Owners of large gardens want the lawn kept short without pushing a machine or burying a boundary wire. They need a wire-free robotic lawn mower that finds its place by satellite (RTK) and by sight. It mows day after day through the season, in rain and among roots, toys and flower beds, and returns to its dock by itself. It must notice when it touches something or is lifted. Anyone nearby must be able to stop it with one push.

The mower passes along garden paths 800 mm wide, and one person carries it to the shed. It uses an existing dock, whose two sprung pins stand 84 mm apart and 132 mm above the ground. They press with 5 N each and give 29.4 V at 3 A. Dock, reference antenna and mains adapter are not part of this job.

The maker builds garden machines, 10,000 of this one a year. That volume pays for moulds and press tools. Assembly is by hand with screwdrivers, and there is no welding shop.

| Need | Target or limit |
|---|---|
| Lawn | 3,000 m² mown once in three days, 14 h a day |
| Slope | 40 % |
| Cutting height | 40 to 65 mm, set without tools |
| Roots | cutter rides over roots 12 mm higher than its lower edge, at any of these heights |
| Rated cutting power; battery | 70 W; 28 V |
| Length, width, height | at most 700, 550, 300 mm |
| Mass with battery | at most 15 kg |
| Water | IPX5, hosed clean |
| Safety | EN 50636-2-107; cutter at rest within 2 s of a stop |
| Works cost | about 500 euros |

# The design

**What the lawn and the slope ask**

I plan for 13.8 kg, or 135 N. On 40 % the slope pulls back with 135 × 0.371 = 50 N, and grass adds about 12 N. Two driven wheels of 110 mm radius then need 62 / 2 × 0.11 = 3.4 N m each.

At 36 rpm such a wheel runs at 0.41 m/s. With a 220 mm cut in 180 mm lanes, that is about 270 m² an hour, or 11 h for the lawn. A 28 V pack of 5.7 Ah, with seven cells in series and 25.2 V on average, holds 5.7 × 25.2 = 144 Wh. At an estimated 96 W, 6 W of it for the wheels' brakes, it lasts 1.5 h and takes about 2 h to charge. With eight charges the lawn takes some 27 h of the 42 allowed.

**Layouts weighed**

| Choice | Taken | Rejected, and why |
|---|---|---|
| Drive | two driven rear wheels, two front casters | four driven wheels: two more gearmotors of 1.38 kg bring 13.8 to 16.6 kg, and the casters they replace weigh well under 1 kg |
| Cut | 220 mm | 300 mm: with the same gaps round a guard 80 mm wider, the mower grows from 630 to about 710 mm |
| Cutter | three swinging blades on a disc | one rigid bar: a stone's blow goes straight into the spindle |
| Height setting | the deck moves in a sealed chassis | a sliding seal round it would rub in grit over 45 mm of lift and float |
| Feeler | the whole shell floats | a front bar misses the sides and a lift |

The deck lies between casters and axle, 178 mm ahead of the axle. The battery sits behind the axle. That puts weight on the driven wheels but lightens the nose, so a 0.61 kg steel bar lies 345 mm ahead of the axle. It adds 0.61 × 9.81 × 0.345 = 2.1 N m of nose-down moment.

**What each drive has in hand**

| Axis | Needs | Has |
|---|---|---|
| Wheel | 3.4 N m | 4 rated, 8 peak; brushless motor with brake, 100:1 planetary |
| Disc | cutting at 3,000 rpm | 0.2 N m rated, 0.3 peak; direct drive |
| Lift | about 20 N | 60 N rated; worm gearmotor, Tr8 × 2 screw |

A 6001 bearing and the gearbox behind it carry each wheel shaft. The wheel's middle is 33 mm outside the bearing's. With the mower's whole weight on one wheel, the 12 mm shaft sees 135 × 33 / 168 = 27 MPa.

The lift screw's slope is 2 / (π × 7) = 0.09, below the friction of brass on steel, so it holds its height without current.

**Torque into a plastic wheel**

The shaft has two flats, 10 mm apart. At 4 N m they bear with about 29 MPa over 19 mm of length. Glass-filled polypropylene, warm and for years, holds about 10. So the wheel is moulded over a sintered stainless bush. Six ribs, 1.5 mm high and 22 mm long, pass the torque on at 4,000 / (6 × 1.5 × 22 × 9.75) = 2.1 MPa. The nut clamps the bush's floor on the shaft's shoulder, metal on metal. The cost aim favours sintering: the core rod forms the flats, and 20,000 bushes a year pay for the die.

**A deck that rises, floats and stays dry**

A carriage on two 8 mm rods sets the height. The motor cup rests on it and slides up on two ball bushings by 15 mm. The guard's front comb lets grass through upright, and its ramps lift the deck over roots. If the guard catches, the wheels' rated pull is 2 × 4 / 0.11 = 73 N, and their peak is twice that. Carriage and rods aren't shown to hold it: the rods' necks, 3.8 mm across, have to be worked out at the lowest cut. Whether the threaded inserts under rods and float pins hold it is to be tested.

A rubber bellows joins the cup to the chassis floor, so no seal rubs on the cup. The blade motor is screwed to a die-cast flange below the cup, which carries its heat into the disc's draught.

**The shell as bumper**

At full speed the mower carries ½ × 13.8 × 0.41² = 1.2 J. Four rubber posts, 5 N/mm together, take 0.25 J over 10 mm. Two foam pads, met about halfway, must take most of the rest. Two magnets in the shell move over three-axis Hall sensors, which tell a bump from a jolt.

**Stopping without the controller**

The stop key, a grip switch under the handle, or both casters dropping releases a self-holding relay, whatever the controller does. The blade's windings are shorted and the motor supply is cut.

That alone would leave the wheels free. On 40 % the slope turns each with 50 / 2 × 0.11 = 2.8 N m, and the mower could roll onto someone. So each gearmotor has a brake behind its motor, which a spring closes when the relay lets go. Its 0.06 N m makes about 6 N m at the wheel, twice what the slope asks and below the gearbox's peak of 8. The brakes don't hang on the motor supply, because a rolling wheel could feed that and keep them open.

**Pieces and processes**

| Pieces | Material | Process and what it asks |
|---|---|---|
| Tub, lid, hatch, wheels, motor cup, blade guard | PP-GF30 | injection moulding; draft, walls near 3 mm |
| Shell, nose panel | ABS | moulded, painted |
| Console, keypad lid, dark trim, wheel rings, caps, stop key | ASA | moulded in colour, no paint |
| Lamp inserts, display window | PC | moulded |
| Camera window | acrylic | laser-cut |
| Motor mounts, caster forks, blade disc | PA6-GF30 | moulded; the mount's bearing seat is then milled |
| Lift carriage, caster wheels | acetal | moulded; carriage bores drilled in one jig |
| Tyres; bellows | NR; EPDM | pressed, stripped off a core |
| Motor flange | aluminium A380 | die-cast, tapped |
| Blade hub; guide rods | 6061-T6; stainless 303 | turned |
| Wheel bushes | stainless | sintered |
| Blades | stainless 420 | blanked, hardened, ground |
| Strap, lift bridge | stainless 304 | blanked |
| Caster stems, blade screws | stainless 304 | cold-headed |
| Charging contacts | phosphor bronze | stamped, nickel-plated |
| Nose weight | S235 | sawn bar, drilled, zinc-plated |
| Gaskets | foam | die-cut |
| Stop key springs | spring steel 301 | coiled |
| Main and sensor boards | FR4 | etched, soldered |

The tub is frame, housing and handle in one moulding, which suits a maker without welding. Motors, battery, camera, receiver, antenna, sensors, switches and bearings are bought.

**Water, wires and hands**

Twenty-one screws, at most 85 mm apart, press the lid on a 4 mm sponge cord and squeeze it to 3 mm. The wheel shafts have lip seals, and a breather evens the pressure. The antenna sits under a plastic cap with no metal above it. The blade motor's lead has a loop for the deck's travel. The console's leads have loops too, so that it can be held 120 mm up while they are plugged in.

Assembly runs from the tub outward: casters, deck, gearmotors, contacts, boards, lift drive, lid, console, battery, guard and disc, wheels, and the shell last. A blade comes off with one screw. The battery lies behind a hatch with six screws and a strap. With the shell off, a wheel comes off after its snap-on cap and one nut.

**Against the brief**

| Target | Verdict |
|---|---|
| 3,000 m² in three days | to be tested; about 27 h of 42 by estimate |
| 40 % slope | torque met straight uphill, 3.4 of 4 N m; turning, grip, and casters staying down at a start, to be tested |
| Cut 40 to 65 mm | met, 36 to 76 mm by motor |
| Ride over 12 mm | missed at every cut: the guard's feet lie 4 mm below the blades, so the deck must rise 16 mm and has 15, and the shell's sides hang to 39 mm. Above a cut of about 44 so high a root also meets the bumper's corners, and above about 48 the hatch. Riding up a root is to be tested. Before release the float must grow to at least 16 mm, and tub, hatch, bumper, shell sides, rear guard and motor mounts must clear 65 + 12 = 77 mm; from the hatch's present 60 that lifts battery, main board, lid and console by 17 mm, to a height of 285. Whether the higher bumper still keeps feet from the blades has to be tested, and a steep root that high must pass between the casters, of 40 mm radius |
| 70 W, 28 V | met by the ratings; 0.2 N m at 3,000 rpm is 63 W at the disc |
| 700 × 550 × 300 mm | met, about 630 × 497 × 268; 150 mm free each side on an 800 mm path |
| 15 kg | not shown; 13.8 kg is the plan, and all pieces and leads have to be added up |
| Dock | position met; each contact's flat is 26 × 14 mm, centred on its pin. It lies about 40 mm behind the bumper's foremost edge, so the buyer must say how far the pins reach |
| IPX5 | to be tested |
| EN 50636-2-107, 2 s | to be tested; about 0.8 s expected |
| 500 euros | not costed; the one-piece tub, sintered bushes, unpainted trim and the shell as bumper serve it. Pieces and assembly must be priced before release |
| Daily work all season | not shown; at about 80 charges a month, the pack's maker must state its cycle life |
| Finding place and dock | to be tested on a lawn |
| Noticing touch or lift | to be tested, with the foam pads' share of a blow |
| Stop with one push | met; the key travels 4 mm, the switch opens at 1 |

I accept these trade-offs:
- At the highest cut the tub leaves only 5 mm of float.
- The disc leaves about 138 mm uncut along a wall.
- Switched off, the rear wheels don't turn, so the mower is carried, not pushed.
- The plastic round the wheel bush may be weak at its weld line. First samples need a look after a cold test.

Creep on a slope after a stop needs a trial. The model doesn't have the higher clearance or the longer float yet: its hatch still sits at 60 mm.

design.py (build123d, millimetres) builds the pieces and their assembly, and ends with product, the parts list, where each made piece names the folder of its shop programs. Its other words: bodies: what moves as one, the first standing still; joins: how the copies of a body hold; joints: a tree, each at 0 in the pose drawn; holds_by: the pair that keeps a setting, or hand, or load; stops: copies that meet at the end of a range; couples: gears, screws, belts and cables; followers: pushed along until they touch; rolls: how it runs on the floor; springs: their two ends; cables: drawn only; order: each copy with the way it comes from, and how far; show: about six seconds of the product at work; along: threaded on before the wire is fixed; bends: pressed aside as the other moves; yearly: how many are made in a year; spec: the ratings, loads, sizes and flows of such a product; drives: what moves each axis; tools: tool points with their payload; unit: two parts of one bought reducer or screw. Part 1 of 4:

FILE: design.py
"""Wire-free robotic lawn mower. X to its left, Y to its rear, Z up; the drive axle lies along X at y = 0."""
import math
from functools import cache

from build123d import *


# ---------------------------------------------------------------- skin
WALL = 3                      # shell, chassis and covers
COVE, ROOT = WALL / 2, 1       # radius of inside corners between walls, and at the roots of thin walls and bosses
SEAM = 0.3                    # between trim and shell
HEM_Z, SPINE_Z = 20, 220      # the lofted hull begins and ends here; the sill and the console's opening trim it
# The hull's feature lines, left half, from the nose round to the tail: (blend radius, control points).
HULL = {
    "hem": (0, [(0, -462), (62, -461), (105, -455), (138, -448), (178, -431), (209, -410), (218, -368), (220, -330), (223, -290), (219, -240),
        (213, -193), (213, -140), (213, -60), (213, 30), (213, 115), (212, 169), (150, 170), (70, 170), (20, 170)]),
    "bumper": (9, [(0, -458, 81), (61, -457, 81), (104, -451, 81), (136, -445, 81), (176, -428, 81), (206, -408, 82), (214, -367, 82), (215, -329, 76), (216, -290, 72), (213, -240, 72),
        (209, -193, 72), (209, -140, 72), (210, -60, 72), (210, 30, 72), (210, 113, 72), (209, 167, 72), (149, 168, 72), (70, 168, 72), (20, 168, 72)]),
    "ledge": (5, [(0, -446, 89), (50, -445, 89), (88, -442, 89), (118, -437, 89), (162, -422, 90), (196, -400, 92), (209, -365, 95), (211, -328, 102), (209, -290, 112), (206, -240, 120),
        (204, -193, 124), (205, -140, 124), (206, -60, 124), (207, 30, 124), (207, 111, 124), (205, 165, 124), (147, 166, 124), (70, 166, 124), (20, 166, 124)]),
    "flank": (30, [(0, -445, 128), (49, -444, 128), (87, -441, 128), (117, -437, 128), (159, -420, 132), (189, -395, 138), (197, -358, 148), (198, -324, 160), (198, -290, 170), (198, -241, 182),
        (198, -193, 192), (199, -140, 194), (201, -60, 194), (202, 30, 192), (202, 108, 178), (199, 162, 158), (145, 164, 158), (70, 164, 158), (20, 164, 158)]),
    "shoulder": (9, [(0, -444, 166), (48, -443, 166), (86, -440, 166), (115, -435, 169), (155, -417, 176), (179, -389, 184), (182, -352, 192), (182, -322, 200), (182, -290, 209), (183, -242, 221),
        (186, -193, 230), (190, -140, 237), (194, -60, 243), (196, 30, 243), (196, 105, 224), (191, 156, 196), (141, 161, 198), (68, 161, 200), (20, 161, 200)]),
    "brow": (10, [(0, -432, 169), (47, -431, 169), (84, -430, 168), (105, -422, 170), (130, -400, 176), (146, -372, 184), (156, -336, 194), (166, -318, 202), (159, -287, 232), (161, -240, 232),
        (166, -193, 240), (171, -140, 253), (174, -60, 258), (178, 30, 254), (177, 100, 241), (172, 146, 216), (131, 153, 214), (64, 153, 214), (19, 153, 214)]),
    "floor": (5, [(0, -422, 173), (46, -421, 173), (82, -421, 172), (100, -413, 172), (108, -386, 175), (113, -360, 181), (117, -336, 186), (123, -320, 213), (132, -289, 227), (140, -240, 233),
        (145, -193, 243), (148, -140, 256), (150, -60, 260), (153, 30, 258), (152, 94, 248), (149, 136, 227), (119, 142, 222), (58, 142, 223), (18, 142, 223)]),
    "ridge": (7, [(0, -412, 177), (45, -411, 177), (79, -411, 176), (93, -405, 180), (98, -380, 190), (103, -355, 200), (106, -332, 208), (109, -313, 214), (112, -282, 222), (115, -240, 230),
        (118, -193, 239), (123, -140, 248), (128, -60, 256), (132, 25, 257), (131, 88, 242), (127, 125, 230), (104, 131, 227), (52, 131, 228), (17, 131, 228)]),
    "valley": (30, [(0, -365, 197), (36, -365, 196), (58, -364, 196), (68, -358, 197), (75, -346, 201), (79, -331, 205), (82, -312, 209), (84, -295, 211), (86, -268, 213), (89, -232, 217),
        (93, -188, 223), (97, -138, 229), (100, -60, 233), (102, 22, 234), (102, 78, 232), (100, 110, 231), (84, 116, 230), (44, 117, 230), (15, 117, 230)]),
    "well": (12, [(0, -320, 213), (24, -320, 213), (38, -318, 213), (46, -315, 213), (52, -311, 213), (56, -304, 213), (58, -294, 214), (59, -280, 214), (60, -258, 214), (63, -226, 216),
        (67, -184, 221), (70, -136, 225), (72, -60, 227), (72, 20, 228), (72, 70, 229), (71, 96, 229), (60, 100, 229), (34, 100, 229), (12, 100, 229)]),
    "spine": (0, [(0, -282), (8, -282), (14, -281), (18, -279), (21, -276), (23, -272), (24, -266), (25, -258), (26, -244), (27, -218),
        (28, -180), (29, -134), (30, -60), (30, 14), (30, 46), (29, 60), (24, 63), (15, 63), (6, 63)]),
}
# Wheel arch: its outline (y, z) at the face and where it runs into the hull, and the flare between them (x, share of the way to the root).
ARCH_DRAFT, ARCH_SPAN, ARCH_BLEND = 2.5, 20, 2
ARCH_FACE = [(-137, 10), (-136, 70), (-128, 135), (-102, 185), (-63, 215), (-15, 229), (35, 224), (84, 202), (121, 166), (144, 108), (151, 10)]
ARCH_ROOT = [(-195, 10), (-168, 75), (-143, 145), (-116, 196), (-70, 226), (-17, 238), (39, 234), (92, 211), (131, 175), (153, 113), (161, 10)]
ARCH_FLARE = [(180, 1.2), (194, 1), (207, 0.66), (220, 0.34), (231, 0.15), (239, 0.06), (244, 0.01), (247, -0.04), (248.5, -0.15), (249, -0.3)]
WHEEL_OPENING = [(-109, 5), (-106, 60), (-98, 108), (-75, 158), (-41, 189), (4, 198), (54, 191), (92, 167), (117, 129), (128, 85), (134, 5)]
SILL = [(-480, 56, 0), (-390, 55, 200), (-285, 39, 200), (0, 39, 0)]                 # the shell's lower edge (y, z, radius)
GUARD_TOP, GUARD_BOTTOM, GUARD_CORNER = 152, 70, [(203, 60), (233, 80), (242, 95)]   # rear guard, and its lower corner from behind (x, z)
OPENING = [(57, -318, 22), (68, -254, 60), (77, -135, 80), (77, 106, 8)]             # round the console (x, y, radius)
# Corner panel: its upper edge in plan (x, y) and its lower edge from the side (y, z).
PANEL_X, PANEL_X_AT, PANEL_PROUD, PANEL_TURN = 99, 150, 1, 35                        # its inner edge leans, and has that x at this height
PANEL_PLAN = [(99, -431), (127, -419), (151, -402), (166, -377), (172, -344), (173, -310), (173, -255), (173, -212), (179, -186), (192, -168), (215, -153)]
PANEL_SIDE = [(-480, 93), (-420, 93), (-370, 93), (-327, 99), (-278, 111), (-230, 135), (-198, 161), (-175, 188), (-163, 213), (-159, 248), (-157, 298)]
# The dish in the corner panel, from the nose to its tip.
DISH = {
    "lower lip": (0, [(85, -461, 93), (134, -448, 93), (180, -428, 93), (213, -402, 92), (225, -360, 92), (226, -312, 97), (224, -262, 113), (220, -215, 141), (216, -182, 176), (212, -165, 200), (212, -152, 208)]),
    "foot": (4, [(85, -441, 99), (126, -431, 99), (163, -411, 99), (188, -387, 99), (196, -355, 101), (193, -318, 110), (187, -280, 128), (182, -244, 156), (180, -216, 186), (190, -182, 201), (204, -152, 209)]),
    "head": (3, [(85, -440, 158), (124, -430, 160), (154, -409, 166), (172, -384, 174), (177, -353, 181), (177, -320, 189), (177, -285, 196), (177, -250, 201), (179, -218, 203), (190, -183, 207), (204, -152, 213)]),
    "upper lip": (0, [(85, -461, 162), (134, -448, 164), (178, -427, 170), (208, -401, 178), (219, -360, 186), (220, -314, 196), (220, -270, 206), (218, -230, 212), (216, -195, 215), (212, -170, 215), (212, -152, 215)]),
}
# Lines on the corner panel, as seen square to it (along, z): three grooves and the lamp.
PANEL_GROOVES = [[(-219, 148), (-195, 150), (-163, 160), (-124, 181)], [(-224, 122), (-198, 124), (-155, 136), (-116, 164), (-91, 192)], [(-214, 104), (-183, 106), (-146, 119), (-112, 144)]]
LAMP = [(-297, 146, 1.5), (-268, 146, 20), (-247, 152, 3), (-240, 161, 1), (-270, 157, 30), (-297, 156, 1.5)]
LAMP_GATE, VESTIGE = (149, 153), 0.5                                                 # the lamp's recess is notched so deep beside its gate (z)
LENSES, LENS_PROUD = [[(-280, 148, 1), (-268, 147.5, 15), (-249, 153, 2), (-246, 158, 0.8), (-270, 155, 25), (-286, 154.5, 0.5)], [(-295, 148, 1), (-291, 148, 1), (-291, 154, 1), (-295, 154, 1)]], 1
PANEL_TABS = [(126, -398, 160), (154, -352, 174), (160, -236, 210)]                  # screw seats (x, y, z)
BROW = [(114, -335, 0.5), (124, -306, 20), (138, -281, 8), (161, -281, 8), (168, -303, 30), (169.5, -319, 0.5), (171, -290, 30), (171, -198, 0.5), (149, -234, 100), (127, -274, 100), (111, -322, 3)]
BROW_THICK, SCOOP_DEEP = 2, 0.8
SCOOP = [(174, -290, 0), (174, -202, 0), (163, -231, 60), (160, -263, 30)]           # in the brow's outer flank
SONAR_AT, SONAR_D = (149.5, -286, 215), 16                                           # ultrasonic sensor's sleeve
SONAR_POCKET = [(119, -350, 0), (167, -350, 0), (165, -304, 20), (160, -286, 2), (139, -286, 2), (128, -306, 20)]
NOSE = [(76, 116, 3), (96, 157, 2)]                                                  # nose panel (x, z, radius)
NOSE_THICK, NOSE_SPIGOT = 3.5, -440
PORT = [(27, 124, 3), (57, 124, 3), (60, 140, 3), (22, 140, 3)]                      # left charging port (x, z, radius)
STRIP_HALF, STRIP_TOP, STRIP_BAND, STRIP_THICK = 158, 74, 7, 2.8                     # toothed strip
TEETH, TOOTH_PITCH, TOOTH = 12, 25.4, (12, 5, 5)                                     # root, tip, height
STRIP_SCREWS = [(0, -448), (100, -441), (-100, -441)]
GUARD_SCREWS, GUARD_SEAT = [(100, 149), (168, 145), (-100, 149), (-168, 145)], 185
GUARD_HOLE, GUARD_SLOT, GUARD_TOWER = 4.8, (6.5, 4.5), 15.6                          # ISO 273 coarse at the inner screws; slots at the outer ones take up the shrinkage
POSTS, POST_Z, POST_HIGH = [(160, -190), (160, 88), (-160, -190), (-160, 88)], 153, 40   # the shell floats on four rubber posts
BUMP, NOSE_STOP = (-5.5, 10), (15, -430.9)                                           # the shell's travel, and the lid's tongue that ends it (half width, y)
BUMP_PAD, BUMP_PAD_AT, NOSE_SWEEP = (30, 12, 12), (36, -440.4, 153), 2               # foam inside the nose, which the chassis meets at half the travel
TAPE = 0.05                   # bond line under trim
MAGNETS, MAGNET_Z, MAGNET = [(30, -368), (-30, -368)], 163, (10, 5)                  # bump and lift sensing
RAIN_AT, RAIN_D = (0, 123), 14                                                       # rain sensor in the tail
HAND_HOLE = (94, 133)                                                                # half width and top of the guard's notch at the handle

# ---------------------------------------------------------------- console
CONSOLE_Z, CONSOLE_FLANGE = 182.4, 12                                                # its foot
POD, POD_TOP = [(51, -308, 16), (62, -254, 18), (41, -198, 14)], 254
CAP_HIGH, CAP_RIM, CAP_INSET, CAP_WALL = 14, 6, 9, 2.5
CAP_SCREWS = [(40, -258), (-40, -258), (0, -212)]
WINDOW, WINDOW_THICK = ((-31, 31), (231, 251)), 1.5
FRAME, FRAME_PROUD = ((-37, 37), (225, 253.5)), 1.2                                  # bevelled frame round the window
VENT_ROWS, VENT_RUNS = [219, 225, 231, 237, 243], [[(-288, -272), (-268, -258)], [(-286, -278), (-274, -256)]]
# Console behind the pod: y, half width at the foot, shoulder z, half width of the top, top z.
CONSOLE = [(-268, 53, 237, 45, 247), (-140, 71, 237, 59, 247), (-21, 71, 234, 60, 245), (55, 71, 229, 61, 237), (99, 71, 228, 62, 233)]
FLAP = [(-142, 70, 240, 59, 251), (-80, 70, 238, 60, 249), (-21.5, 70, 235, 60, 245.5)]   # keypad lid, likewise
FLAP_Z, FLAP_WALL, FLAP_OPENS = 229.5, 2.5, 102
FLAP_PIN, FLAP_NOSE, FLAP_LUG, DECK_HALF, DECK_Z = (-128, 237), 13.5, (60, 63.6), 66, 235
FLAP_EAR, HINGE_PIN = (56, 59.6), (3, 14)                                            # the pins are held on both sides of the lugs
CATCHES, CATCH, CATCH_GAP = [(56.5, -32), (-56.5, -32)], (5, 2), 0.5                 # magnets that keep the lid shut
FLAP_GROOVE, FLAP_KNOB = [(22.5, -122), (23.5, -122), (32, -30), (28.5, -30)], (-35, 20)
SCREEN = [(44, -19, 3), (46, 8, 6), (57, 40, 6), (57, 53, 2)]                        # grey window over the display
SCREEN_SEAT, SCREEN_GATE = 0.8, (46, 6, 0.6)                                         # its seat's depth, and a pocket there for its gate (y, diameter, depth)
KEY, KEY_TOP, KEY_WELL_Z, KEY_TRAVEL, KEY_POST_X = ((-53, 53), (58, 94)), 244, 218, 4, 34
KEY_Y, KEY_PLAY, KEY_COLLAR, KEYPAD_Y, KEYPAD_TAIL_Y = sum(KEY[1]) / 2, 0.6, 14, -60, -36
CONSOLE_SCREWS = [(s * x, y) for x, y in ((60.5, -292), (73.5, -195), (77.5, -85), (77.5, 86)) for s in (1, -1)]
CONSOLE_PINS, CONSOLE_PIN = [(77.5, -20), (-77.5, -20)], (4, 6)                      # they find a blind hole and a blind slot in the lid (diameter, length)
PIN_PLAY, PIN_SLOT = 0.3, 1.6                                                        # the slot is so much longer than wide, toward the other pin
# Modules on bosses under the console: (y of the middle, z of the seat, screw spacing in x)
CAMERA, VISION, RECEIVER, DISPLAY = (-290, 243, 76), (-246, 242, 56), (-176, 236, 60), (17, 228, 80)

# ---------------------------------------------------------------- chassis
TUB = [(68, -408, 20), (132, -361, 30), (132, 114, 22)]
FLANGE_Z, RIM_Z, FLANGE_WIDE = 150, 156, 15.5
FLOOR_Z, FLOOR_RIB, BELLY_Z, BELLY_Y = 107, 6, 68, -48
CORD, GROOVE = 4, (-1.4, 3.8)                                                        # main seal, and its groove measured out from the tub's outline
SPIGOT = (7, 0.5, 2.4)                                                               # the lid's rib inside the rim: depth, play, root
LID_SCREWS = [*((s * x, y) for x, y in ((35, -418.5), (106, -393), *((142.5, y) for y in (-345, -268, -190, -116, -42, 42)), (142, 98), (85, 124.5)) for s in (1, -1)), (0, 124.5)]
BOSS, FLANGE_NOTCHES = 8.2, [(s * PANEL_TABS[0][0], PANEL_TABS[0][1] + BUMP[1]) for s in (1, -1)]      # round a 3.9 screw; room for the panels' tabs in a bump
DOME, DOME_Z = [(66, -338, 25), (105, -290, 25), (113, 110, 15)], 181
HATCHWAY = [(40, -290, 10), (59, -200, 30), (60, 88, 10)]                            # opening from the chassis into the console
BREATHER = (-94, 40, DOME_Z)
SWITCH_AT, SWITCH_NECK = (-84, 104), (19, 17)                                        # key switch in the rear wall (x, z); its thread and the flats on it
OUTLETS, OUTLET_D = [(82, 112), (82, 89)], 12                                        # M12 connectors on the handle's other side, for the shell's harness and the grip switch
PANEL_SEAL, PANEL_GAP = 1, 0.8                                                       # rubber washer under a switch or connector, and the gap that it is squeezed to
HANDLE = ((-72, 72), 150, 126)                                                       # x, rear y, lower edge z
GRIP = (138, 143, 112)                                                               # grip switch under the handle: y, z of its seat, screw spacing
PACK, PACK_Y, PACK_Z = (130, 40, 68), 61, 76                                         # 7S2P 18650 pack
STRAP, STRAP_SCREW_X = (164, 16, 1.5), 75
HATCH, HATCH_SCREWS = ((-101, 101), (21, 101)), [(x, PACK_Y + y) for x, y in ((93, 0), (45, 33), (-45, 33), (-93, 0), (-45, -33), (45, -33))]
GASKET, GASKET_GAP = 2, 1.4                                                          # foam, and the gap that it is squeezed to
PAD, PAD_X, SEAL_WASHER = (30, 20), 45, (4.1, 7.2, 1)                                # foam pads on the pack; bonded seal for M4
BOARD, BOARD_Y, BOARD_Z, BOARD_THICK = (160, 164), -16, 157, 1.6
BOARD_SCREWS = [(58, 58), (-58, 58), (58, -92), (-58, -92)]
SENSOR_BOARD, SENSOR_BOARD_Y, SENSOR_BOARD_Z, SENSOR_SCREWS_X, SENSOR_SOCKET_X = (208, 24), -362, 148, (18, -18, 82, -82), 62
CONTACT_X, CONTACT_Z, CONTACT_WIDE, CONTACT_THICK = 42, 132, 14, 1
PACK_LEAD = (0, 73)
WEIGHT, WEIGHT_Y = (110, 60, 12), -345                                               # a length of bright flat bar keeps the casters down on a 40 % slope
WEIGHT_SCREW_X, WEIGHT_HOLE, WEIGHT_PROUD = 40, 9, 0.3                               # it lies on the floor's ribs, over two bosses, and stands so far above these
# Sockets on the main board: (x, y, turn)
SOCKETS = {"battery": (0, 58, 0), "switch": (-16, 58, 0), "stop": (36, 60, 0), "display": (-38, 60, 0), "left wheel": (72, 22, 270), "right wheel": (-72, 22, 90), "blade": (-32, -88, 0),
           "lift": (28, -60, 0), "front": (26, -91, 0), "dock": (45, -80, 0), "vision": (-26, -26, 90), "receiver": (-26, -44, 90), "shell": (73, 51, 90), "grip": (73, 37, 90)}

# ---------------------------------------------------------------- wheels
WHEEL_R, WHEEL_X, WHEEL_WIDE = 110, 186, 42
TREAD_R, RIM_R, RING_R, CAP_R, LUGS = 105.5, 96, 85, 70, 18
TYRE_STRETCH, RIM_KEYS = 2, 12                                                       # the tyre is moulded 2 % under size
BARB_Z, RIM_BARB = 8, (2.5, 14)                                                      # barbs between the rim's keys keep the tyre on (height, length)
WEB_Z, WHEEL_FACE, RING_THICK, HUB_Z = 28, 39, 3.5, (8, 36)                          # outward from the wheel's inner side
RING_GROOVE = (77, 6, 0.8)                                                           # in the ring's back, over the wheel's gate (radius, width, depth)
HOOKS, HOOK_R, HOOK_WIDE, BARB = 3, 57.5, 12, 0.7
SHUT_OFF = 3.5                                                                       # lean of edges along which a mould's halves shut on each other
SHAFT, SHAFT_FLATS, WHEEL_SEAT = 12, 10, 27.94                                       # the seat grips a 6001 bearing
STUD, STUD_HOLE = (8, 20), 8.4                                                       # the shaft's M8 end (diameter, length), and its hole to ISO 273 fine
WHEEL_BUSH, BUSH_SEAT_Z, BUSH_PLAY, BUSH_PROUD = 18, 29, 0.1, 0.5                    # steel bush in the hub: diameter, seat of the shaft's shoulder, play on the flats, and how far its ends stand out
SPOKES, BUSH_RIB, BUSH_COLLAR = 6, (1.5, 5, 0.5), (17, 3, 8)                         # its rib under each spoke (height, width, radius) and its collars (diameter, height, draft)
MOUNT_X, MOUNT_SIDE, MOUNT_HOLE, MOUNT_DEEP, MOUNT_BOLT = 140, 70, 57, 26, 29
GEARBOX, DRIVE_MOTOR, DRIVE_BRAKE, GEARBOX_SCREW_R = (52, 54), (42, 68), (36, 28), 22                       # diameter and length
CASTERS, CASTER_R, CASTER_WIDE, TRAIL = [(100, -357), (-100, -357)], 40, 28, 26
CASTER_SEAT, SEAT_DEEP = 21.94, 7                                                    # grips a 608 bearing
TOWER, TOWER_D, FORK_TOP, FORK_GAP, FORK_LEG = (105, 127), 17, 101, 36, 3.6
BUSH, BUSH_FLANGE, DROP = (8.04, 10, 7), (15, 1), 10                                 # the stem turns in two plain bushes, and drops when the mower is lifted

# ---------------------------------------------------------------- cutting deck; heights from the blades' underside
DECK_Y, CUT, CUT_RANGE, FLOAT = -178, 56, (36, 76), 15
BLADE, BLADE_EYE, BLADE_R, BLADES = (35, 18, 0.6), 9.5, 84, 3                        # 220 tip circle
DISC_R, DISC_Z, HUB_SCREW_R, SPINDLE = 92, (1.5, 4.5), 15.5, 8
GUARD_R, GUARD_Z, CUP_R, CUP_Z = 119, 17, 35, (18, 104)
SKIRT_Z, SKIRT_RAMP = -4, (-62, -26)                                                 # the guard's skirt guards sides and rear, and runs out toward the front (y)
FINGERS, FINGER_R, FINGER_FOOT = [(10, 36), (30, 36), (50, 24), (70, 22), (90, 34)], 115, 4      # the comb in front: x, and the run of the ramp
DISH_R, GUARD_SCREW_R, FLANGE_BOSS = 55, 62, (46, 42)                                # the motor's flange; its boss in the cup's floor, and the flats on that
BELLOWS_R, BELLOWS_WALL, FOLDS, FLOOR_HOLE, LIP = (39, 52), 0.8, 4, 80, (32, 1.5, 1.2)      # its lip under the cup: inner radius, thickness, and the gap that it is squeezed to
GROMMET_SQUEEZE = 0.4                                                                # of each of the two lips between which the bellows grips the tub's floor
BLADE_MOTOR, MOTOR_SCREW_R = (57, 62), 19
CARRIAGE_Z, EAR_X, EAR_Z, GUIDE_TOP = 82, 47, 92, 112
CARRIAGE_RIM, ARM_RIBS = 10, (4.2, -4.2)                                             # its rim's height, and two ribs from each float pin to its guide: they bear a push on the guard
BUSHING, BUSHING_GROOVE, CLIP_THICK = (6, 12, 35), (11.5, 4, 1.1), 1                 # LM6LUU ball bushing; its grooves (diameter, from the end, width) for DIN 471 rings
ROD, ROD_X, ROD_Y, LEAD_Y, LEAD = 8, 44, 52, 56, 2                                   # guide rods and the Tr8 x 2 lead screw, from the disc's axis
ROD_Z = (CUT_RANGE[0] + CARRIAGE_Z, CUT_RANGE[1] + GUIDE_TOP)
BRIDGE_THICK, LIFT_SCREWS = 2, [(x, LEAD_Y + y) for x in (9, -9) for y in (-9, 24)]


# ---------------------------------------------------------------- modelling helpers
def slab(x, y, z):
    """A box between the limits x, y and z."""
    return Solid.make_box(x[1] - x[0], y[1] - y[0], z[1] - z[0], Plane((x[0], y[0], z[0])))


def other_side(shape):
    return shape.mirror(Plane.YZ)


def both(shape):
    return [shape, other_side(shape)]


def whole(half):
    """A full outline from the corners (x, y, radius) of its left half."""
    return [*half, *((-x, *rest) for x, *rest in reversed(half) if x)]


def outline(corners, z=0.0, grow=0.0):
    """A closed wire through corners (x, y, radius), listed anticlockwise, moved outward by grow."""
    ends = []
    for a, b, c in zip([corners[-1], *corners], corners, [*corners[1:], corners[0]]):
        u, v = (Vector(b[0] - a[0], b[1] - a[1]).normalized(), Vector(c[0] - b[0], c[1] - b[1]).normalized())
        turn = math.atan2(u.cross(v).Z, u.dot(v))
        out = (Vector(u.Y, -u.X) + Vector(v.Y, -v.X)).normalized()
        tip = Vector(b[0], b[1], z) + out * (grow / math.cos(turn / 2))
        r = max(b[2] + math.copysign(1, turn) * grow, 0.3) if len(b) > 2 and b[2] else 0
        leg = r * math.tan(abs(turn) / 2)
        ends.append((tip - u * leg, tip - out * math.copysign(r / math.cos(turn / 2) - r, turn), tip + v * leg))
    edges = []
    for (start, middle, end), following in zip(ends, [*ends[1:], ends[0]]):
        if (end - start).length > 1e-6:
            edges.append(Edge.make_three_point_arc(start, middle, end))
        edges.append(Edge.make_line(end, following[0]))
    return Wire(edges)


def prism(corners, z0, z1, draft=1.0, grow=0.0, on=Plane.XY):
    """An extrusion of an outline from z0, where it has its size, to z1, leaning in by draft degrees."""
    lean = abs(z1 - z0) * math.tan(math.radians(draft))
    if not lean:
        return Solid.extrude(Face(outline(corners, z0, grow)), (0, 0, z1 - z0)).transform_shape(on.reverse_transform)
    return Solid.make_loft([outline(corners, z0, grow), outline(corners, z1, grow - lean)], True).transform_shape(on.reverse_transform)


def oblong(x, y, r=0):
    return [(x[0], y[0], r), (x[1], y[0], r), (x[1], y[1], r), (x[0], y[1], r)]


def peg(d, z0, z1, at=(0, 0), draft=0.0, on=Plane.XY):
    """A round boss or hole from z0, where it is d across, to z1, leaning in by draft degrees."""
    base = Plane(on.from_local_coords((*at, z0)), x_dir=on.x_dir, z_dir=on.z_dir * math.copysign(1, z1 - z0))
    high = abs(z1 - z0)
    return Solid.make_cone(d / 2, d / 2 - high * math.tan(math.radians(draft)), high, base) if draft else Solid.make_cylinder(d / 2, high, base)


def slot(long, wide, z0, z1, at, draft=0.0):
    """A slot or an oval boss along X, like a peg."""
    ends = [(z0, 0), (z1, 2 * abs(z1 - z0) * math.tan(math.radians(draft)))]
    arcs = lambda z, r, x: [Edge.make_three_point_arc((s * x, -s * r, z), (s * (x + r), 0, z), (s * x, s * r, z)) for s in (1, -1)]
    rims = [Wire([a, Edge.make_line(a @ 1, b @ 0), b, Edge.make_line(b @ 1, a @ 0)]) for a, b in (arcs(z, (wide - less) / 2, (long - wide) / 2) for z, less in ends)]
    return Solid.make_loft(rims, True).translate((*at, 0))


def turned(profile):
    """A solid of revolution about Z from its half section (r, z), or (r, z, radius) at a rounded corner."""
    return Solid.revolve(Face(outline(profile)).rotate(Axis.X, 90), 360, Axis.Z)


def bore(d, z, depth, at):
    """A cored hole from a boss's seat at z, upward or downward. A screw's pilot tapers all the way, an insert's seat past the first 9."""
    way, seat = math.copysign(1, depth), 9 * (d > 4)
    taper = (abs(depth) - seat) * math.tan(math.radians(0.55))
    end = [(d / 2, z + way * seat), (d / 2 - taper, z + depth)] if taper > 0.04 else [(d / 2, z + depth)]
    return turned([(0, z - way), (d / 2, z - way), *end, (0, z + depth)]).translate((*at, 0))


def rib(a, b, z0, z1, root=2.0):
    """A rib from a to b in plan, with its root at z0."""
    on = Plane((*a, 0), x_dir=(b[0] - a[0], b[1] - a[1], 0), z_dir=(0, 0, 1))
    return prism(oblong((0, math.dist(a, b)), (-root / 2, root / 2)), z0, z1, 0.6, on=on)


def around(shape, count, start=0.0):
    return [shape.rotate(Axis.Z, start + 360 * k / count) for k in range(count)]


def ring_of(count, radius, start=0.0):
    return [(radius * math.cos(math.radians(start + 360 * k / count)), radius * math.sin(math.radians(start + 360 * k / count))) for k in range(count)]


def shifted(line, by):
    """An open line of points (u, v), moved to its left."""
    near = [(line[max(k - 1, 0)], line[min(k + 1, len(line) - 1)]) for k in range(len(line))]
    return [(u - by * (b[1] - a[1]) / math.dist(a, b), v + by * (b[0] - a[0]) / math.dist(a, b)) for (u, v), (a, b) in zip(line, near)]


def curved(line, corners, z, on=Plane.XY):
    """A closed wire: a spline through line, and straight back by way of corners."""
    curve, back = ([on.from_local_coords((*p, z)) for p in points] for points in (line, [line[-1], *corners, line[0]]))
    return Wire([Edge.make_spline(curve, parameters=list(range(len(curve)))), *(Edge.make_line(a, b) for a, b in zip(back, back[1:]))])


FRONT = Plane((0, 0, 0), x_dir=(1, 0, 0), z_dir=(0, -1, 0))      # sketches in (x, z), extruded toward the nose


def blended(points, radii):
    """Control points of a section whose corners are rounded."""
    out = [points[0]]
    for a, b, c, r in zip(points, points[1:], points[2:], radii[1:]):
        out += [b + (a - b) * min(r / (a - b).length, 0.36), b, b + (c - b) * min(r / (c - b).length, 0.36)]
    return [*out, points[-1]]


def faired(row):
    """Points at half steps along the smooth curve that a row of control points pulls."""
    out = [row[0]]
    for k in range(len(row) - 1):
        a, b, c, d = row[k - 1] if k else row[0] * 2 - row[1], row[k], row[k + 1], row[k + 2] if k + 2 < len(row) else row[-1] * 2 - row[-2]
        out += [(a + (b + c) * 23 + d) / 48, (b + c * 4 + d) / 6]
    return out


def net(lines, radii, proud):
    """The control points of each section through feature lines, moved out by proud."""
    rows = [blended(section, radii) for section in zip(*map(faired, lines))]
    out, last = [], len(rows[0]) - 1
    for j, row in enumerate(rows):
        out.append([])
        for i, p in enumerate(row):
            along = rows[min(j + 1, len(rows) - 1)][i] - rows[max(j - 1, 0)][i]
            n0, n1 = (along.cross(row[k] - row[k - 1]).normalized() for k in (max(i, 1), min(i + 1, last)))
            out[-1].append(p + (n0 + n1).normalized() * proud * (2 / (1 + n0.dot(n1))) ** 0.25)
    return out


def section(poles):
    return Edge.make_bspline(poles, [0, 0, 0, *range(len(poles) - 2), *[len(poles) - 3] * 3], 3)


def level(shape, z):
    """The largest level face at a height."""
    return shape.faces().filter_by(Plane.XY).filter_by_position(Axis.Z, z - 0.01, z + 0.01).sort_by(SortBy.AREA)[-1]


def coved(body, end, radius):
    """An upright body with the edges of its bottom (0) or its top (-1) rounded."""
    return body.fillet(radius, body.faces().sort_by(Axis.Z)[end].edges())


def sharp(solid, hollow, longer=10):
    """The edges at which a solid's faces meet at over 35 degrees: its hollow corners, or its outer ones."""
    sides = {}
    for face in solid.faces():
        for edge in face.edges().filter_by(lambda e: e.length > longer):
            sides.setdefault(edge, []).append(face.normal_at(edge @ 0.5))
    return ShapeList(edge for edge, n in sides.items() if n[0].get_angle(n[-1]) > 35 and solid.is_inside(edge @ 0.5 + (n[0] - n[-1]) * 0.05) == hollow)


def fused(first, *rest):
    return first.fuse(*rest).solid()


# ---------------------------------------------------------------- shell and trim
@cache
def hull(proud=0.0):
    """The shell's outer body without its arches, or the body that stands proud of it (a room inside, if negative)."""
    lines = [[Vector(*p, *{"hem": [HEM_Z], "spine": [SPINE_Z]}.get(name, [])) for p in points] for name, (_, points) in HULL.items()]
    lines = [[Vector(-p.X, p.Y, p.Z) for p in line[:0:-1]] + line for line in lines]
    sections = [Wire([section([Vector(row[0].X, row[0].Y, HEM_Z + min(proud, 0)), *row[1:-1], Vector(row[-1].X, row[-1].Y, SPINE_Z + proud)])])
                for row in net(lines, [r for r, _ in HULL.values()], proud)]
    sides, tail = Shell.make_loft(sections).face(), Shell.make_loft([sections[-1], sections[0]], True).face()
    rims = [e for e in (*sides.edges(), *tail.edges()) if abs((e @ 0).Z - (e @ 1).Z) < 1]
    return Solid(Shell([sides, tail, *(Face(Wire([e for e in rims if abs((e @ 0).Z - z) < 20])) for z in (HEM_Z, SPINE_Z))])).fix()


@cache
def arch(proud=0.0):
    """The left wheel arch: sections from its root over the flare to its face, which leans in by the draft."""
    lean = Plane((0, 0, HEM_Z), x_dir=(0, 1, 0), z_dir=(math.cos(math.radians(ARCH_DRAFT)), 0, math.sin(math.radians(ARCH_DRAFT))))
    flare = [(p.X, p.Y) for p in faired([Vector(x, ARCH_SPAN * share) for x, share in ARCH_FLARE])]
    sections = []
    for (x, out), (x_proud, out_proud) in zip(flare, shifted(flare, proud)):
        line = [(fy + (ry - fy) * max(out, 0) / ARCH_SPAN, fz + (rz - fz) * max(out, 0) / ARCH_SPAN - HEM_Z) for (fy, fz), (ry, rz) in zip(ARCH_FACE, ARCH_ROOT)]
        line = shifted(line, min(out, 0) + out_proud - out)
        line[0], line[-1] = ((p[0], min(proud, 0) - 10) for p in (line[0], line[-1]))
        sections.append(curved(line, [], x_proud + 2 * min(proud, 0) * (x == flare[0][0]), lean))
    return Solid.make_loft(sections)


@cache
def skin(proud=0.0):
    """Hull and arches; outside, the creases between them are rounded."""
    body = fused(hull(proud), *both(arch(proud)))
    return body if proud else body.fillet(ARCH_BLEND, body.edges().sort_by(lambda e: (e @ 0.5).Z)[-2:])


def sonar_pocket(wall=0.0):
    """The scoop ahead of the left ultrasonic sensor; its floor rises to the rear and outward."""
    floor = Plane((120, -330, 190 - wall), z_dir=(-0.17, -0.2, 1))
    return coved(prism(SONAR_POCKET, SONAR_AT[2] - 45, 260, -3, wall - 2.3).split(floor).solid(), 0, wall or COVE)


def panel_window(gap=0.0, drop=0.0):
    """The left corner panel's window in the shell; a gap makes it smaller, a drop lowers its sill. All its edges face upward."""
    inner = lambda z: PANEL_X + gap + (PANEL_X_AT - z) * math.tan(math.radians(SHUT_OFF))
    plans = [curved([(inner(z), y) if not k else (x, y) for k, (x, y) in enumerate(shifted(PANEL_PLAN, lean - gap))],
                    [(420, -153), (420, -540), (inner(z), -540)], z) for z, lean in ((60, -3), (280, 3))]
    sides = [curved([(y, z + fall) for y, z in shifted(PANEL_SIDE, gap)], [(-530, 300), (-530, PANEL_SIDE[0][1] + gap + fall)], x, Plane.YZ) for x, fall in ((80, -drop), (410, -drop - 2))]
    return (Solid.make_loft(plans, True) & Solid.make_loft(sides, True)).solid()


def wheel_openings():
    return both(Solid.extrude(Face(curved(WHEEL_OPENING, [], 185, Plane.YZ)), (80, 0, 0)))


def shell_undercuts():
    """What is left free under the shell: below the sill and behind the wheels, the wheel openings and the notch for the toothed strip."""
    sill = prism([(-480, 0), (200, 0), (200, GUARD_TOP), (2, GUARD_TOP), *SILL[::-1]], -270, 270, 0, on=Plane.YZ)
    notch = prism(oblong((4 - STRIP_HALF, STRIP_HALF - 4), (-480, -410)), 10, STRIP_TOP - 3 + SEAM, 1, 1)
    return [sill, notch, *wheel_openings()]


def shell_windows():
    return [*both(panel_window()), prism(whole(OPENING), 190, 270, -2, -1), peg(RAIN_D + 2 * TAPE, 210, 240, RAIN_AT)]


def shell_ports(reach=0):
    """Holes toward the nose: for the sleeves of the charging ports and of the ultrasonic sensors."""
    x, y, z = SONAR_AT
    return [*both(prism(PORT, 432, 460 + reach, -1, 2, FRONT)), *both(peg(SONAR_D + 2 * TAPE, -y - 8, -y + 8 + reach * 4, (x, z), on=FRONT))]


def ceiling(x, y, proud=-WALL):
    """The height of the hull's top over a point."""
    return max(p.Z for p, _ in hull(proud).find_intersection_points(Axis((x, y, 0), (0, 0, 1))))


def shell_bosses():
    """Bosses that hang from the shell's inside, cored up to its wall."""
    seats = [*((s * x, y, z, 6, 2.3) for x, y, z in PANEL_TABS for s in (1, -1)), *((x, y, STRIP_TOP - 3, 6, 2.3) for x, y in STRIP_SCREWS),
             *((x, y, GUARD_SEAT, 9, 5) for x, y in GUARD_SCREWS), *((x, y, POST_Z + POST_HIGH, 11.5, 7) for x, y in POSTS),
             *((x, y, MAGNET_Z, MAGNET[0] + 3.6, MAGNET[0] + 2 * TAPE) for x, y in MAGNETS)]
    return [peg(d, z, ceiling(x, y) + 8, (x, y), -0.5).cut(bore(hole, z, ceiling(x, y) - z - hole / 8, (x, y))) for x, y, z, d, hole in seats]


@cache
def shell_outside():
    return skin().cut(*both(sonar_pocket())).solid()


@cache
def shell_room():
    room = skin(-WALL).cut(*both(sonar_pocket(WALL))).solid()
    room = room.fillet(COVE, sharp(room, False, 0.5).filter_by_position(Axis.Y, SONAR_POCKET[0][1], SONAR_AT[1] + 10).filter_by_position(Axis.Z, SONAR_AT[2] - 45, 260))
    return room.cut(*shell_bosses()).solids().sort_by(SortBy.VOLUME)[-1]


def make_shell():
    with BuildPart() as shell:
        add(shell_outside())
        add(shell_room(), mode=Mode.SUBTRACT)
        add(shell_undercuts(), mode=Mode.SUBTRACT)
        add([*shell_windows(), *shell_ports()], mode=Mode.SUBTRACT)
    return shell.part


@cache
def dish(deeper=0.0):
    """The hollow of the left corner panel, or one that lies deeper by so much."""
    rows = net([[Vector(p) for p in points] for _, points in DISH.values()], [r for r, _ in DISH.values()], -deeper)
    rows[0] = [Vector(85 - deeper, p.Y, p.Z) for p in rows[0]]
    rows[-1] = [Vector(p.X, -152 + deeper, p.Z) for p in rows[-1]]
    return Solid.make_loft([Wire([section(row), Edge.make_line(row[-1], row[0])]) for row in rows])


PANEL_VIEW = Plane((0, 0, 0), x_dir=(math.sin(math.radians(PANEL_TURN)), math.cos(math.radians(PANEL_TURN)), 0),
                   z_dir=(math.cos(math.radians(PANEL_TURN)), -math.sin(math.radians(PANEL_TURN)), 0))      # square to the left corner panel


def lamp_outline():
    end = LAMP[0][0]
    return fused(prism(LAMP, 290, 400, 0, 0, PANEL_VIEW), prism(oblong((end, end + 1), LAMP_GATE), 290, 400, 0, VESTIGE, PANEL_VIEW))


def lamp_prism(corners, grow):
    """An outline on the lamp insert, with draft toward the outside."""
    return prism(corners, 325, 370, 0.7, grow, PANEL_VIEW)


@cache
def panel_outside():
    grooves = [Solid.extrude(Face(Wire([*(Edge.make_spline([PANEL_VIEW.from_local_coords((*p, 240)) for p in shifted(line, by)]) for by in (0.7, -0.7)),
                                        *(Edge.make_line(*(PANEL_VIEW.from_local_coords((*shifted(line, by)[k], 240)) for by in (0.7, -0.7))) for k in (0, -1))])),
                             PANEL_VIEW.z_dir * 160) for line in PANEL_GROOVES]
    return hull(PANEL_PROUD).cut(dish()).cut(dish(0.6) & Compound(grooves), dish(1.2) & lamp_outline()).solid()


def slotted_tab(at, z, on, length, wide=10, slot=3.2):
    """A tab under a boss at z, which runs along the plane's normal to its wall, with a slot for the screw that opens away from the wall."""
    flat = Plane((*at, z), x_dir=on.z_dir, z_dir=(0, 0, 1))
    tab = prism(oblong((-wide / 2, wide / 2), (-2.5, 0)), length, -5, 0.55, length * math.tan(math.radians(0.55)), on=Plane((*at, z), x_dir=on.x_dir, z_dir=on.z_dir))
    return tab.cut(prism([(-6, -slot / 2), (slot / 2, -slot / 2, 1.5), (slot / 2, slot / 2, 1.5), (-6, slot / 2)], -4, 1, 0, on=flat)).solid()


@cache
def panel_room():
    room = hull(PANEL_PROUD - WALL).cut(dish(WALL)).solids().sort_by(SortBy.VOLUME)[-1]
    return room.fillet(COVE, sharp(room, False, 100).filter_by_position(Axis.Z, SILL[0][1], SPINE_Z))


@cache
def panel_tabs():
    behind = hull(PANEL_PROUD - WALL / 2)
    return [(slotted_tab((x, y), z, PANEL_VIEW, 45) & behind).cut(dish(WALL / 2)).solids().sort_by_distance((x, y, z))[0] for x, y, z in PANEL_TABS]


@cache
def make_corner_panel_left():
    with BuildPart() as panel:
        add(panel_outside())
        add(panel_window(SEAM), mode=Mode.INTERSECT)
        add(panel_room(), mode=Mode.SUBTRACT)
        add(panel_tabs())
    return panel.part


@cache
def lamp_lenses():
    return [(lamp_prism(lens, 0.2) & dish()).cut(dish(-0.8 - LENS_PROUD)).solid() for lens in LENSES]


@cache
def make_lamp_left():
    with BuildPart() as lamp:
        add(lamp_prism(LAMP, -0.1))
        add(dish(1.2 - TAPE), mode=Mode.INTERSECT)
        add(dish(-0.8), mode=Mode.SUBTRACT)
        add(lamp_lenses())
    return lamp.part


def brow_outline():
    return prism(BROW, 170, 260, 0)


@cache
def brow_scoop():
    return prism(SCOOP, 170, 260, 0).cut(hull(BROW_THICK - SCOOP_DEEP)).solid()


@cache
def make_brow_left():
    with BuildPart() as brow:
        add(brow_outline())
        add(hull(BROW_THICK), mode=Mode.INTERSECT)
        add(hull(TAPE), mode=Mode.SUBTRACT)
        add(brow_scoop(), mode=Mode.SUBTRACT)
    return brow.part


def nose_face():
    """The nose panel's outside, with a raised rim round each port."""
    rims = [rim & hull(NOSE_THICK + 1) for rim in both(prism(PORT, 435, 460, 12, 5.5, FRONT))]
    return fused(prism(whole(NOSE), 420, 470, 1.5, 0.3, FRONT) & hull(NOSE_THICK), *rims)


def nose_sleeves():
    """Spigots that locate the nose panel in the shell's ports."""
    return both(prism(PORT, 446.5, -NOSE_SPIGOT, 1, 2, FRONT))


def nose_ports():
    return both(prism(PORT, 430, 460, -1, -0.3, FRONT))


def make_nose_panel():
    with BuildPart() as nose:
        add(nose_face())
        add(hull(TAPE), mode=Mode.SUBTRACT)
        add(nose_sleeves())
        add(nose_ports(), mode=Mode.SUBTRACT)
    return nose.part


def strip_outline():
    root, tip, high = TOOTH
    low, leg = STRIP_TOP - STRIP_BAND, STRIP_HALF - STRIP_BAND + 1
    teeth = [((k + 0.5) * TOOTH_PITCH + dx / 2, low - dz, 1) for k in range(TEETH // 2) for dx, dz in ((-root, 0), (-tip, high), (tip, high), (root, 0))]
    return prism(whole([*teeth, (leg, low, 2), (leg, SILL[0][1], 1), (STRIP_HALF, SILL[0][1], 1), (STRIP_HALF, STRIP_TOP, 6)]), 420, 475, 0, 0, FRONT)


def strip_tabs():
    return [slotted_tab((x, y), STRIP_TOP - 3, FRONT, 20) for x, y in STRIP_SCREWS]


def strip_room():
    return (hull(TAPE) & slab((-200, 200), (-500, -400), (25, 110))).cut(*strip_tabs()).solid()


def make_strip():
    with BuildPart() as strip:
        add(strip_outline().fuse(*strip_tabs()))
        add(hull(STRIP_THICK), mode=Mode.INTERSECT)
        add(strip_room(), mode=Mode.SUBTRACT)
    return strip.part


def guard_room():
    """Inside the rear guard, under its two ledges, with the notch at the handle, its lower corners and the wheel openings."""
    top = GUARD_TOP - SEAM
    ledges = both(prism(oblong((88, 180), (135, 180), 4), top - WALL, top + 1, 0))
    notch = prism(whole([(HAND_HOLE[0] + 8, 60), (*HAND_HOLE, 12)]), -190, -140, 0, on=FRONT)
    corner = prism([(280, GUARD_CORNER[0][1]), (280, GUARD_CORNER[-1][1]), *GUARD_CORNER[::-1]], -190, -50, 0, on=FRONT)
    room = skin(-WALL).cut(*ledges).solid()
    room = room.fillet(COVE, sharp(room, False).filter_by_position(Axis.Z, top - WALL - 0.1, top - WALL + 0.1))
    return fused(room, notch, *both(corner), *wheel_openings())


def guard_towers():
    """Towers on the ledges that reach up to the shell's bosses, and the screws' ways through them."""
    top, seat = GUARD_TOP - SEAM, GUARD_SEAT - WALL
    holes = [peg(GUARD_HOLE, seat, GUARD_SEAT, at) for at in GUARD_SCREWS[::2]] + [slot(*GUARD_SLOT, seat, GUARD_SEAT, at) for at in GUARD_SCREWS[1::2]]
    return [peg(GUARD_TOWER, top - 1, GUARD_SEAT, at, 0.7) for at in GUARD_SCREWS], [peg(GUARD_TOWER - 4.2, top - 6, seat, at, 0.6) for at in GUARD_SCREWS] + holes


def make_rear_guard():
    with BuildPart() as guard:
        add(slab((-270, 270), (60, 200), (GUARD_BOTTOM, GUARD_TOP - SEAM)))
        add(skin(), mode=Mode.INTERSECT)
        add(guard_room(), mode=Mode.SUBTRACT)
        towers, ways = guard_towers()
        add(towers)
        add(ways, mode=Mode.SUBTRACT)
    return guard.part


def mirrored(left):
    with BuildPart() as right:
        add(mirror(left, Plane.YZ, mode=Mode.PRIVATE))
    return right.part


def make_corner_panel_right():
    return mirrored(make_corner_panel_left())


def make_lamp_right():
    return mirrored(make_lamp_left())


def make_brow_right():
    return mirrored(make_brow_left())


# ---------------------------------------------------------------- console
def hump(rows, foot, wall=0.0, tail=0.0):
    """A body along Y with chamfered shoulders, from rows (y, half width, shoulder z, top half width, top z); with wall, its room. tail: how far its rear face leans."""
    sections = []
    for k, (y, half, shoulder, top_half, top) in enumerate(rows):
        low = foot - bool(wall)
        half_section = [(half - wall, low), (half - wall - (shoulder - low) * math.tan(math.radians(1.1)), shoulder - wall * 0.42), (top_half - wall * 0.42, top - wall)]
        last = k == len(rows) - 1
        sections.append(Wire.make_polygon([(x, y + last * (-wall - (z - foot) * tail if tail else bool(wall)), z) for x, z in whole(half_section)]))
    return Solid.make_loft(sections, True)

def console_top(y):
    """The height of the console's top at y."""
    a, b = next((a, b) for a, b in zip(CONSOLE, CONSOLE[1:]) if a[0] <= y <= b[0])
    return a[4] + (b[4] - a[4]) * (y - a[0]) / (b[0] - a[0])


SCREEN_PLANE = Plane((0, 0, console_top(0)), x_dir=(1, 0, 0), z_dir=(0, console_top(0) - console_top(1), 1))
POD_FACE = Plane((0, POD[0][1], CONSOLE_Z), x_dir=(1, 0, 0), z_dir=(0, -math.cos(math.radians(1)), math.sin(math.radians(1))))      # sketches in (x, height over the foot)
TAIL_LEAN = math.tan(math.radians(1))
CONSOLE_FOOT = [*POD[:2], (CONSOLE[1][1], CONSOLE[1][0], 60), (CONSOLE[-1][1], CONSOLE[-1][0], 2)]


def flap_recess(wall=0.0):
    """The room that the keypad lid takes out of the console: a trough for its hinge, and steps beside the keypad's deck."""
    y, z = FLAP_PIN
    trough = prism(oblong((-90, 90), (y - 15, y + 15)), z - FLAP_NOSE - 1 - wall, 270, -1.5, wall)
    above = prism(oblong((-90, 90), (y, FLAP[-1][0] + 0.4)), DECK_Z - wall, 270, -1.5, wall)
    steps = both(prism(oblong((DECK_HALF, 88), (y + 1, FLAP[-1][0] + 0.2)), FLAP_Z - wall, 268, -1, wall))
    return fused(trough, above if wall else coved(above, 0, ROOT), *steps)


def key_well(wall=0.0):
    return coved(prism(oblong(*KEY, 4), KEY_WELL_Z - wall, 260, -1, KEY_PLAY + wall), 0, COVE if wall else KEY_PLAY)


def window_outline(grow=0.0):
    return [(x + math.copysign(grow, x), z - CONSOLE_Z + math.copysign(grow, z - sum(WINDOW[1]) / 2), r) for x, z, r in oblong(*WINDOW, 2)]


def window_seat():
    return prism(window_outline(0.2), -WINDOW_THICK - 0.5, 2 * FRAME_PROUD, -5, 0, POD_FACE)


def camera_opening():
    """The opening behind the window, square to the nose."""
    (x0, x1), (z0, z1) = WINDOW
    return prism(oblong((x0 + 3, x1 - 3), (z0 + 2.5, z1 - 3), 2), -POD[0][1] - 6, -POD[0][1] + 2, -1, 0, FRONT)


def pod_vents():
    """Blind slots in the pod's left side."""
    (x0, y0, _), (x1, y1, _) = POD[:2]
    side = Plane((x0, y0, CONSOLE_Z), x_dir=(x1 - x0, y1 - y0, 0), z_dir=(y1 - y0, x0 - x1, 0))
    return [prism(oblong((a - y0, b - y0), (z - CONSOLE_Z - 1, z - CONSOLE_Z + 1), 0.8), -2.2, 3, -14, -0.2, side) for k, z in enumerate(VENT_ROWS) for a, b in VENT_RUNS[k % 2]]


def flap_pin_holes(d):
    return both(peg(d, 54, 75, FLAP_PIN, on=Plane.YZ))


def module_seats():
    """(x, y, seat z, z of the wall above) of each module's two screws."""
    roofs = (POD_TOP, POD_TOP, console_top(RECEIVER[0]), console_top(DISPLAY[0]))
    return [(s * span / 2, y, z, roof - WALL) for (y, z, span), roof in zip((CAMERA, VISION, RECEIVER, DISPLAY), roofs) for s in (1, -1)]


def console_room(wall=WALL):
    pod = coved(prism(whole(POD), CONSOLE_Z - 1, POD_TOP - wall, 1, -wall), -1, COVE)
    return fused(pod, hump(CONSOLE, CONSOLE_Z, wall, TAIL_LEAN)).cut(flap_recess(wall)).cut(key_well(wall + 0.4)).solid()


def make_console():
    y_pin, z_pin = FLAP_PIN
    with BuildPart() as console:
        add(prism(whole(POD), CONSOLE_Z, POD_TOP))
        add(hump(CONSOLE, CONSOLE_Z, tail=TAIL_LEAN))
        add(prism(whole(CONSOLE_FOOT), CONSOLE_Z, CONSOLE_Z + WALL, 1, CONSOLE_FLANGE))
        fillet(level(console.part, CONSOLE_Z + WALL).inner_wires()[0].edges(), COVE)
        add(flap_recess(), mode=Mode.SUBTRACT)
        fillet(sharp(console.solid(), True, 60), ROOT)
        room = console_room()
        add([key_well(), room.fillet(COVE, sharp(room, False, 40).filter_by_position(Axis.Z, CONSOLE_Z, POD_TOP))], mode=Mode.SUBTRACT)
        # hinge lugs in the trough
        lug = [(y_pin - 4.2, z_pin - 15), (y_pin + 8, z_pin - 15), (y_pin + 3.6, z_pin + 4, 3.6), (y_pin - 3.9, z_pin + 4, 3.6)]
        add(both(prism(lug, *FLAP_LUG, 0, on=Plane.YZ) & prism(oblong(FLAP_LUG, (y_pin - 9, y_pin + 9)), z_pin - 15, z_pin + 5, 0.6, 0.01)))
        add(flap_pin_holes(3.2), mode=Mode.SUBTRACT)
        # camera window in its frame, and side slots
        add(prism(oblong(FRAME[0], [z - CONSOLE_Z for z in FRAME[1]], 3), 0, FRAME_PROUD, 40, 0, POD_FACE))
        add([window_seat(), camera_opening(), *pod_vents(), *map(other_side, pod_vents())], mode=Mode.SUBTRACT)
        # display window's seat and opening
        add([prism(whole(SCREEN), -SCREEN_SEAT, 3, -3, 0.2, SCREEN_PLANE), prism(oblong((-32, 32), (DISPLAY[0] - 20, DISPLAY[0] + 20), 3), 230, 250, -1)], mode=Mode.SUBTRACT)
        add(peg(SCREEN_GATE[1], -SCREEN_SEAT - SCREEN_GATE[2], 0, (0, SCREEN_GATE[0]), -10, SCREEN_PLANE), mode=Mode.SUBTRACT)
        add([peg(6, z, roof + 1, (x, y), -0.5) for x, y, z, roof in module_seats()])
        add([bore(2.3, z, roof - z + 0.7, (x, y)) for x, y, z, roof in module_seats()], mode=Mode.SUBTRACT)
        with BuildSketch(Plane.XY.offset(POD_TOP)):      # cap screws and the antenna's lead
            with Locations(CAP_SCREWS):
                Circle(1.7)
            with Locations((27, -226)):
                Circle(3)
        extrude(amount=-WALL - 0.5, mode=Mode.SUBTRACT)
        with BuildSketch(Plane.XY.offset(DECK_Z)):       # keypad's tail
            with Locations((0, KEYPAD_TAIL_Y)):
                SlotOverall(16, 3)
        extrude(amount=-WALL - 0.5, mode=Mode.SUBTRACT)
        add([peg(9, DECK_Z - WALL + 0.5, DECK_Z - WALL - 1.2, at, 3) for at in CATCHES])      # blind seats of the lid's magnets
        add([peg(CATCH[0] + 2 * TAPE, DECK_Z - CATCH[1], DECK_Z + 1, at) for at in CATCHES], mode=Mode.SUBTRACT)
        # the stop key's well drains to the rear, and collars keep water from its posts; they are wide inside, so that the key can rock
        add(both(prism(oblong((14, 20), (KEY[1][1] - 1, KEY[1][1] + 8)), KEY_WELL_Z, KEY_TOP, -1)), mode=Mode.SUBTRACT)
        add(both(peg(12.4, KEY_WELL_Z - 1, KEY_WELL_Z + KEY_COLLAR, (KEY_POST_X, KEY_Y), 0.6)))
        add(both(peg(9.2, KEY_WELL_Z + 2, KEY_WELL_Z + KEY_COLLAR + 1, (KEY_POST_X, KEY_Y), -0.6)), mode=Mode.SUBTRACT)
        add([*both(peg(8, KEY_FLOOR - 1, KEY_WELL_Z + 3, (KEY_POST_X, KEY_Y), -0.6)), peg(12.2, KEY_FLOOR - 1, KEY_WELL_Z + 1, (0, KEY_Y))], mode=Mode.SUBTRACT)
        with BuildSketch(Plane.XY.offset(CONSOLE_Z)):
            with Locations(CONSOLE_SCREWS):
                Circle(4)
        extrude(amount=-GASKET_GAP)
        with BuildSketch(Plane.XY.offset(DOME_Z)):
            with Locations(CONSOLE_SCREWS):
                Circle(2.2)
        extrude(amount=GASKET_GAP + WALL + 0.1, mode=Mode.SUBTRACT)
        r, tip = CONSOLE_PIN[0] / 2, DOME_Z - CONSOLE_PIN[1]
        add([turned([(0, tip), (r - 1, tip), (r - 0.07, tip + 2), (r, CONSOLE_Z), (0, CONSOLE_Z)]).translate((*at, 0)) for at in CONSOLE_PINS])
    return console.part


POD_EDGE = -(POD_TOP - CONSOLE_Z) * math.tan(math.radians(1))      # how far the draft has drawn in the pod's top


def make_pod_cap():
    edge = POD_EDGE + 0.8
    steps = [(GASKET_GAP, 0), (CAP_RIM, -0.2), (CAP_HIGH - 2.5, -CAP_INSET * 0.55), (CAP_HIGH, -CAP_INSET - 2)]
    with BuildPart() as cap:
        add(Solid.make_loft([outline(whole(POD), POD_TOP + z, edge + grow) for z, grow in steps], True))
        fillet([e for e in cap.edges() if e.bounding_box().min.Z > POD_TOP + 2], 4)
        room = [(-1, -CAP_WALL), (CAP_RIM - 1, -CAP_WALL - 0.3), (CAP_HIGH - CAP_WALL - 1.8, -CAP_INSET * 0.55 - 1.6), (CAP_HIGH - CAP_WALL, -CAP_INSET - 2.5)]
        add(Solid.make_loft([outline(whole(POD), POD_TOP + z, edge + grow) for z, grow in room], True), mode=Mode.SUBTRACT)
        add([peg(6, POD_TOP, POD_TOP + CAP_HIGH - 1, at, -0.5) for at in CAP_SCREWS])
        add([bore(2.3, POD_TOP, CAP_HIGH - CAP_WALL, at) for at in CAP_SCREWS], mode=Mode.SUBTRACT)
    return cap.part


def make_camera_window():
    (x0, x1), (z0, z1) = WINDOW
    with BuildPart() as window:
        with BuildSketch():
            RectangleRounded(x1 - x0, z1 - z0, 2)
        extrude(amount=WINDOW_THICK)
    return window.part


def make_screen():
    with BuildPart() as screen:
        add(prism(whole(SCREEN), 0, 0.9, 2))
        add(prism(whole(SCREEN), 0.9, 2.2, 40, -0.03))
    return screen.part


def flap_side(wall=0.0):
    """The keypad lid from the side: its front is round about the hinge."""
    (y, z), r = FLAP_PIN, FLAP_NOSE - wall
    lean = r * math.tan(math.radians(SHUT_OFF))      # inside, where the mould's halves shut in the lugs' slots
    front = [(y - r + lean, z + r, r - 0.3), (y - r - lean, z - r), (0, z - r)] if wall else [(y - r, z + r, r - 0.3), (y - r - 0.1, z - 2), (y - 9, FLAP_Z), (0, FLAP_Z)]
    return prism([*front, (0, z + r)], -80, 80, 0, on=Plane.YZ)


def flap_room():
    room = hump(FLAP, FLAP_Z, FLAP_WALL)
    shoulders = sharp(room, False).filter_by(lambda e: (e @ 0.5).Z > FLAP_Z and abs((e % 0.5).Y) > 0.9)
    return room.fillet(FLAP_WALL, shoulders) & flap_side(FLAP_WALL)


def make_flap():
    (y_knob, d_knob), (y, z), seat = FLAP_KNOB, FLAP_PIN, DECK_Z + CATCH_GAP
    ear = [(y - 3.9, z - 4, 3.6), (y + 3.9, z - 4, 3.6), (y + 6, z + 11.6), (y - 4.3, z + 11.6)]
    with BuildPart() as flap:
        add(hump(FLAP, FLAP_Z) & flap_side())
        add(flap_room(), mode=Mode.SUBTRACT)
        add(peg(d_knob, FLAP[-1][4] - 0.5, FLAP[-1][4] + 2.4, (0, y_knob), 25))
        groove = prism(FLAP_GROOVE, 244, 256, -3).cut(hump(FLAP, FLAP_Z, 1)).solid()
        add(both(groove.fillet(0.6, sharp(groove, False, 20).filter_by_position(Axis.Z, FLAP_Z, FLAP[0][4]))), mode=Mode.SUBTRACT)
        add(both(prism(oblong((FLAP_LUG[0] - 0.3, FLAP_LUG[1] + 0.3), (FLAP[0][0] - 2, FLAP_PIN[0] - 6)), FLAP_Z - 1, 255, -0.6)), mode=Mode.SUBTRACT)      # room for the hinge lugs
        add(both(prism(ear, *FLAP_EAR, 0, on=Plane.YZ) & prism(oblong(FLAP_EAR, (y - 9, y + 9)), z + 12, z - 5, 0.6, 0.01)))
        add(flap_pin_holes(HINGE_PIN[0]), mode=Mode.SUBTRACT)
        add([peg(7.8, seat, seat + 9.3, at, -0.6) for at in CATCHES])
        add([hole for at in CATCHES for hole in (peg(CATCH[0] + 2 * TAPE, seat - 1, seat + CATCH[1], at), peg(4.2, seat, seat + 8, at, 1))], mode=Mode.SUBTRACT)
    return flap.part


KEY_FLOOR = KEY_WELL_Z - WALL - 0.4      # the underside of the key's well
KEY_POST_Z = KEY_FLOOR - GASKET_GAP      # the springs draw a foam ring up against it
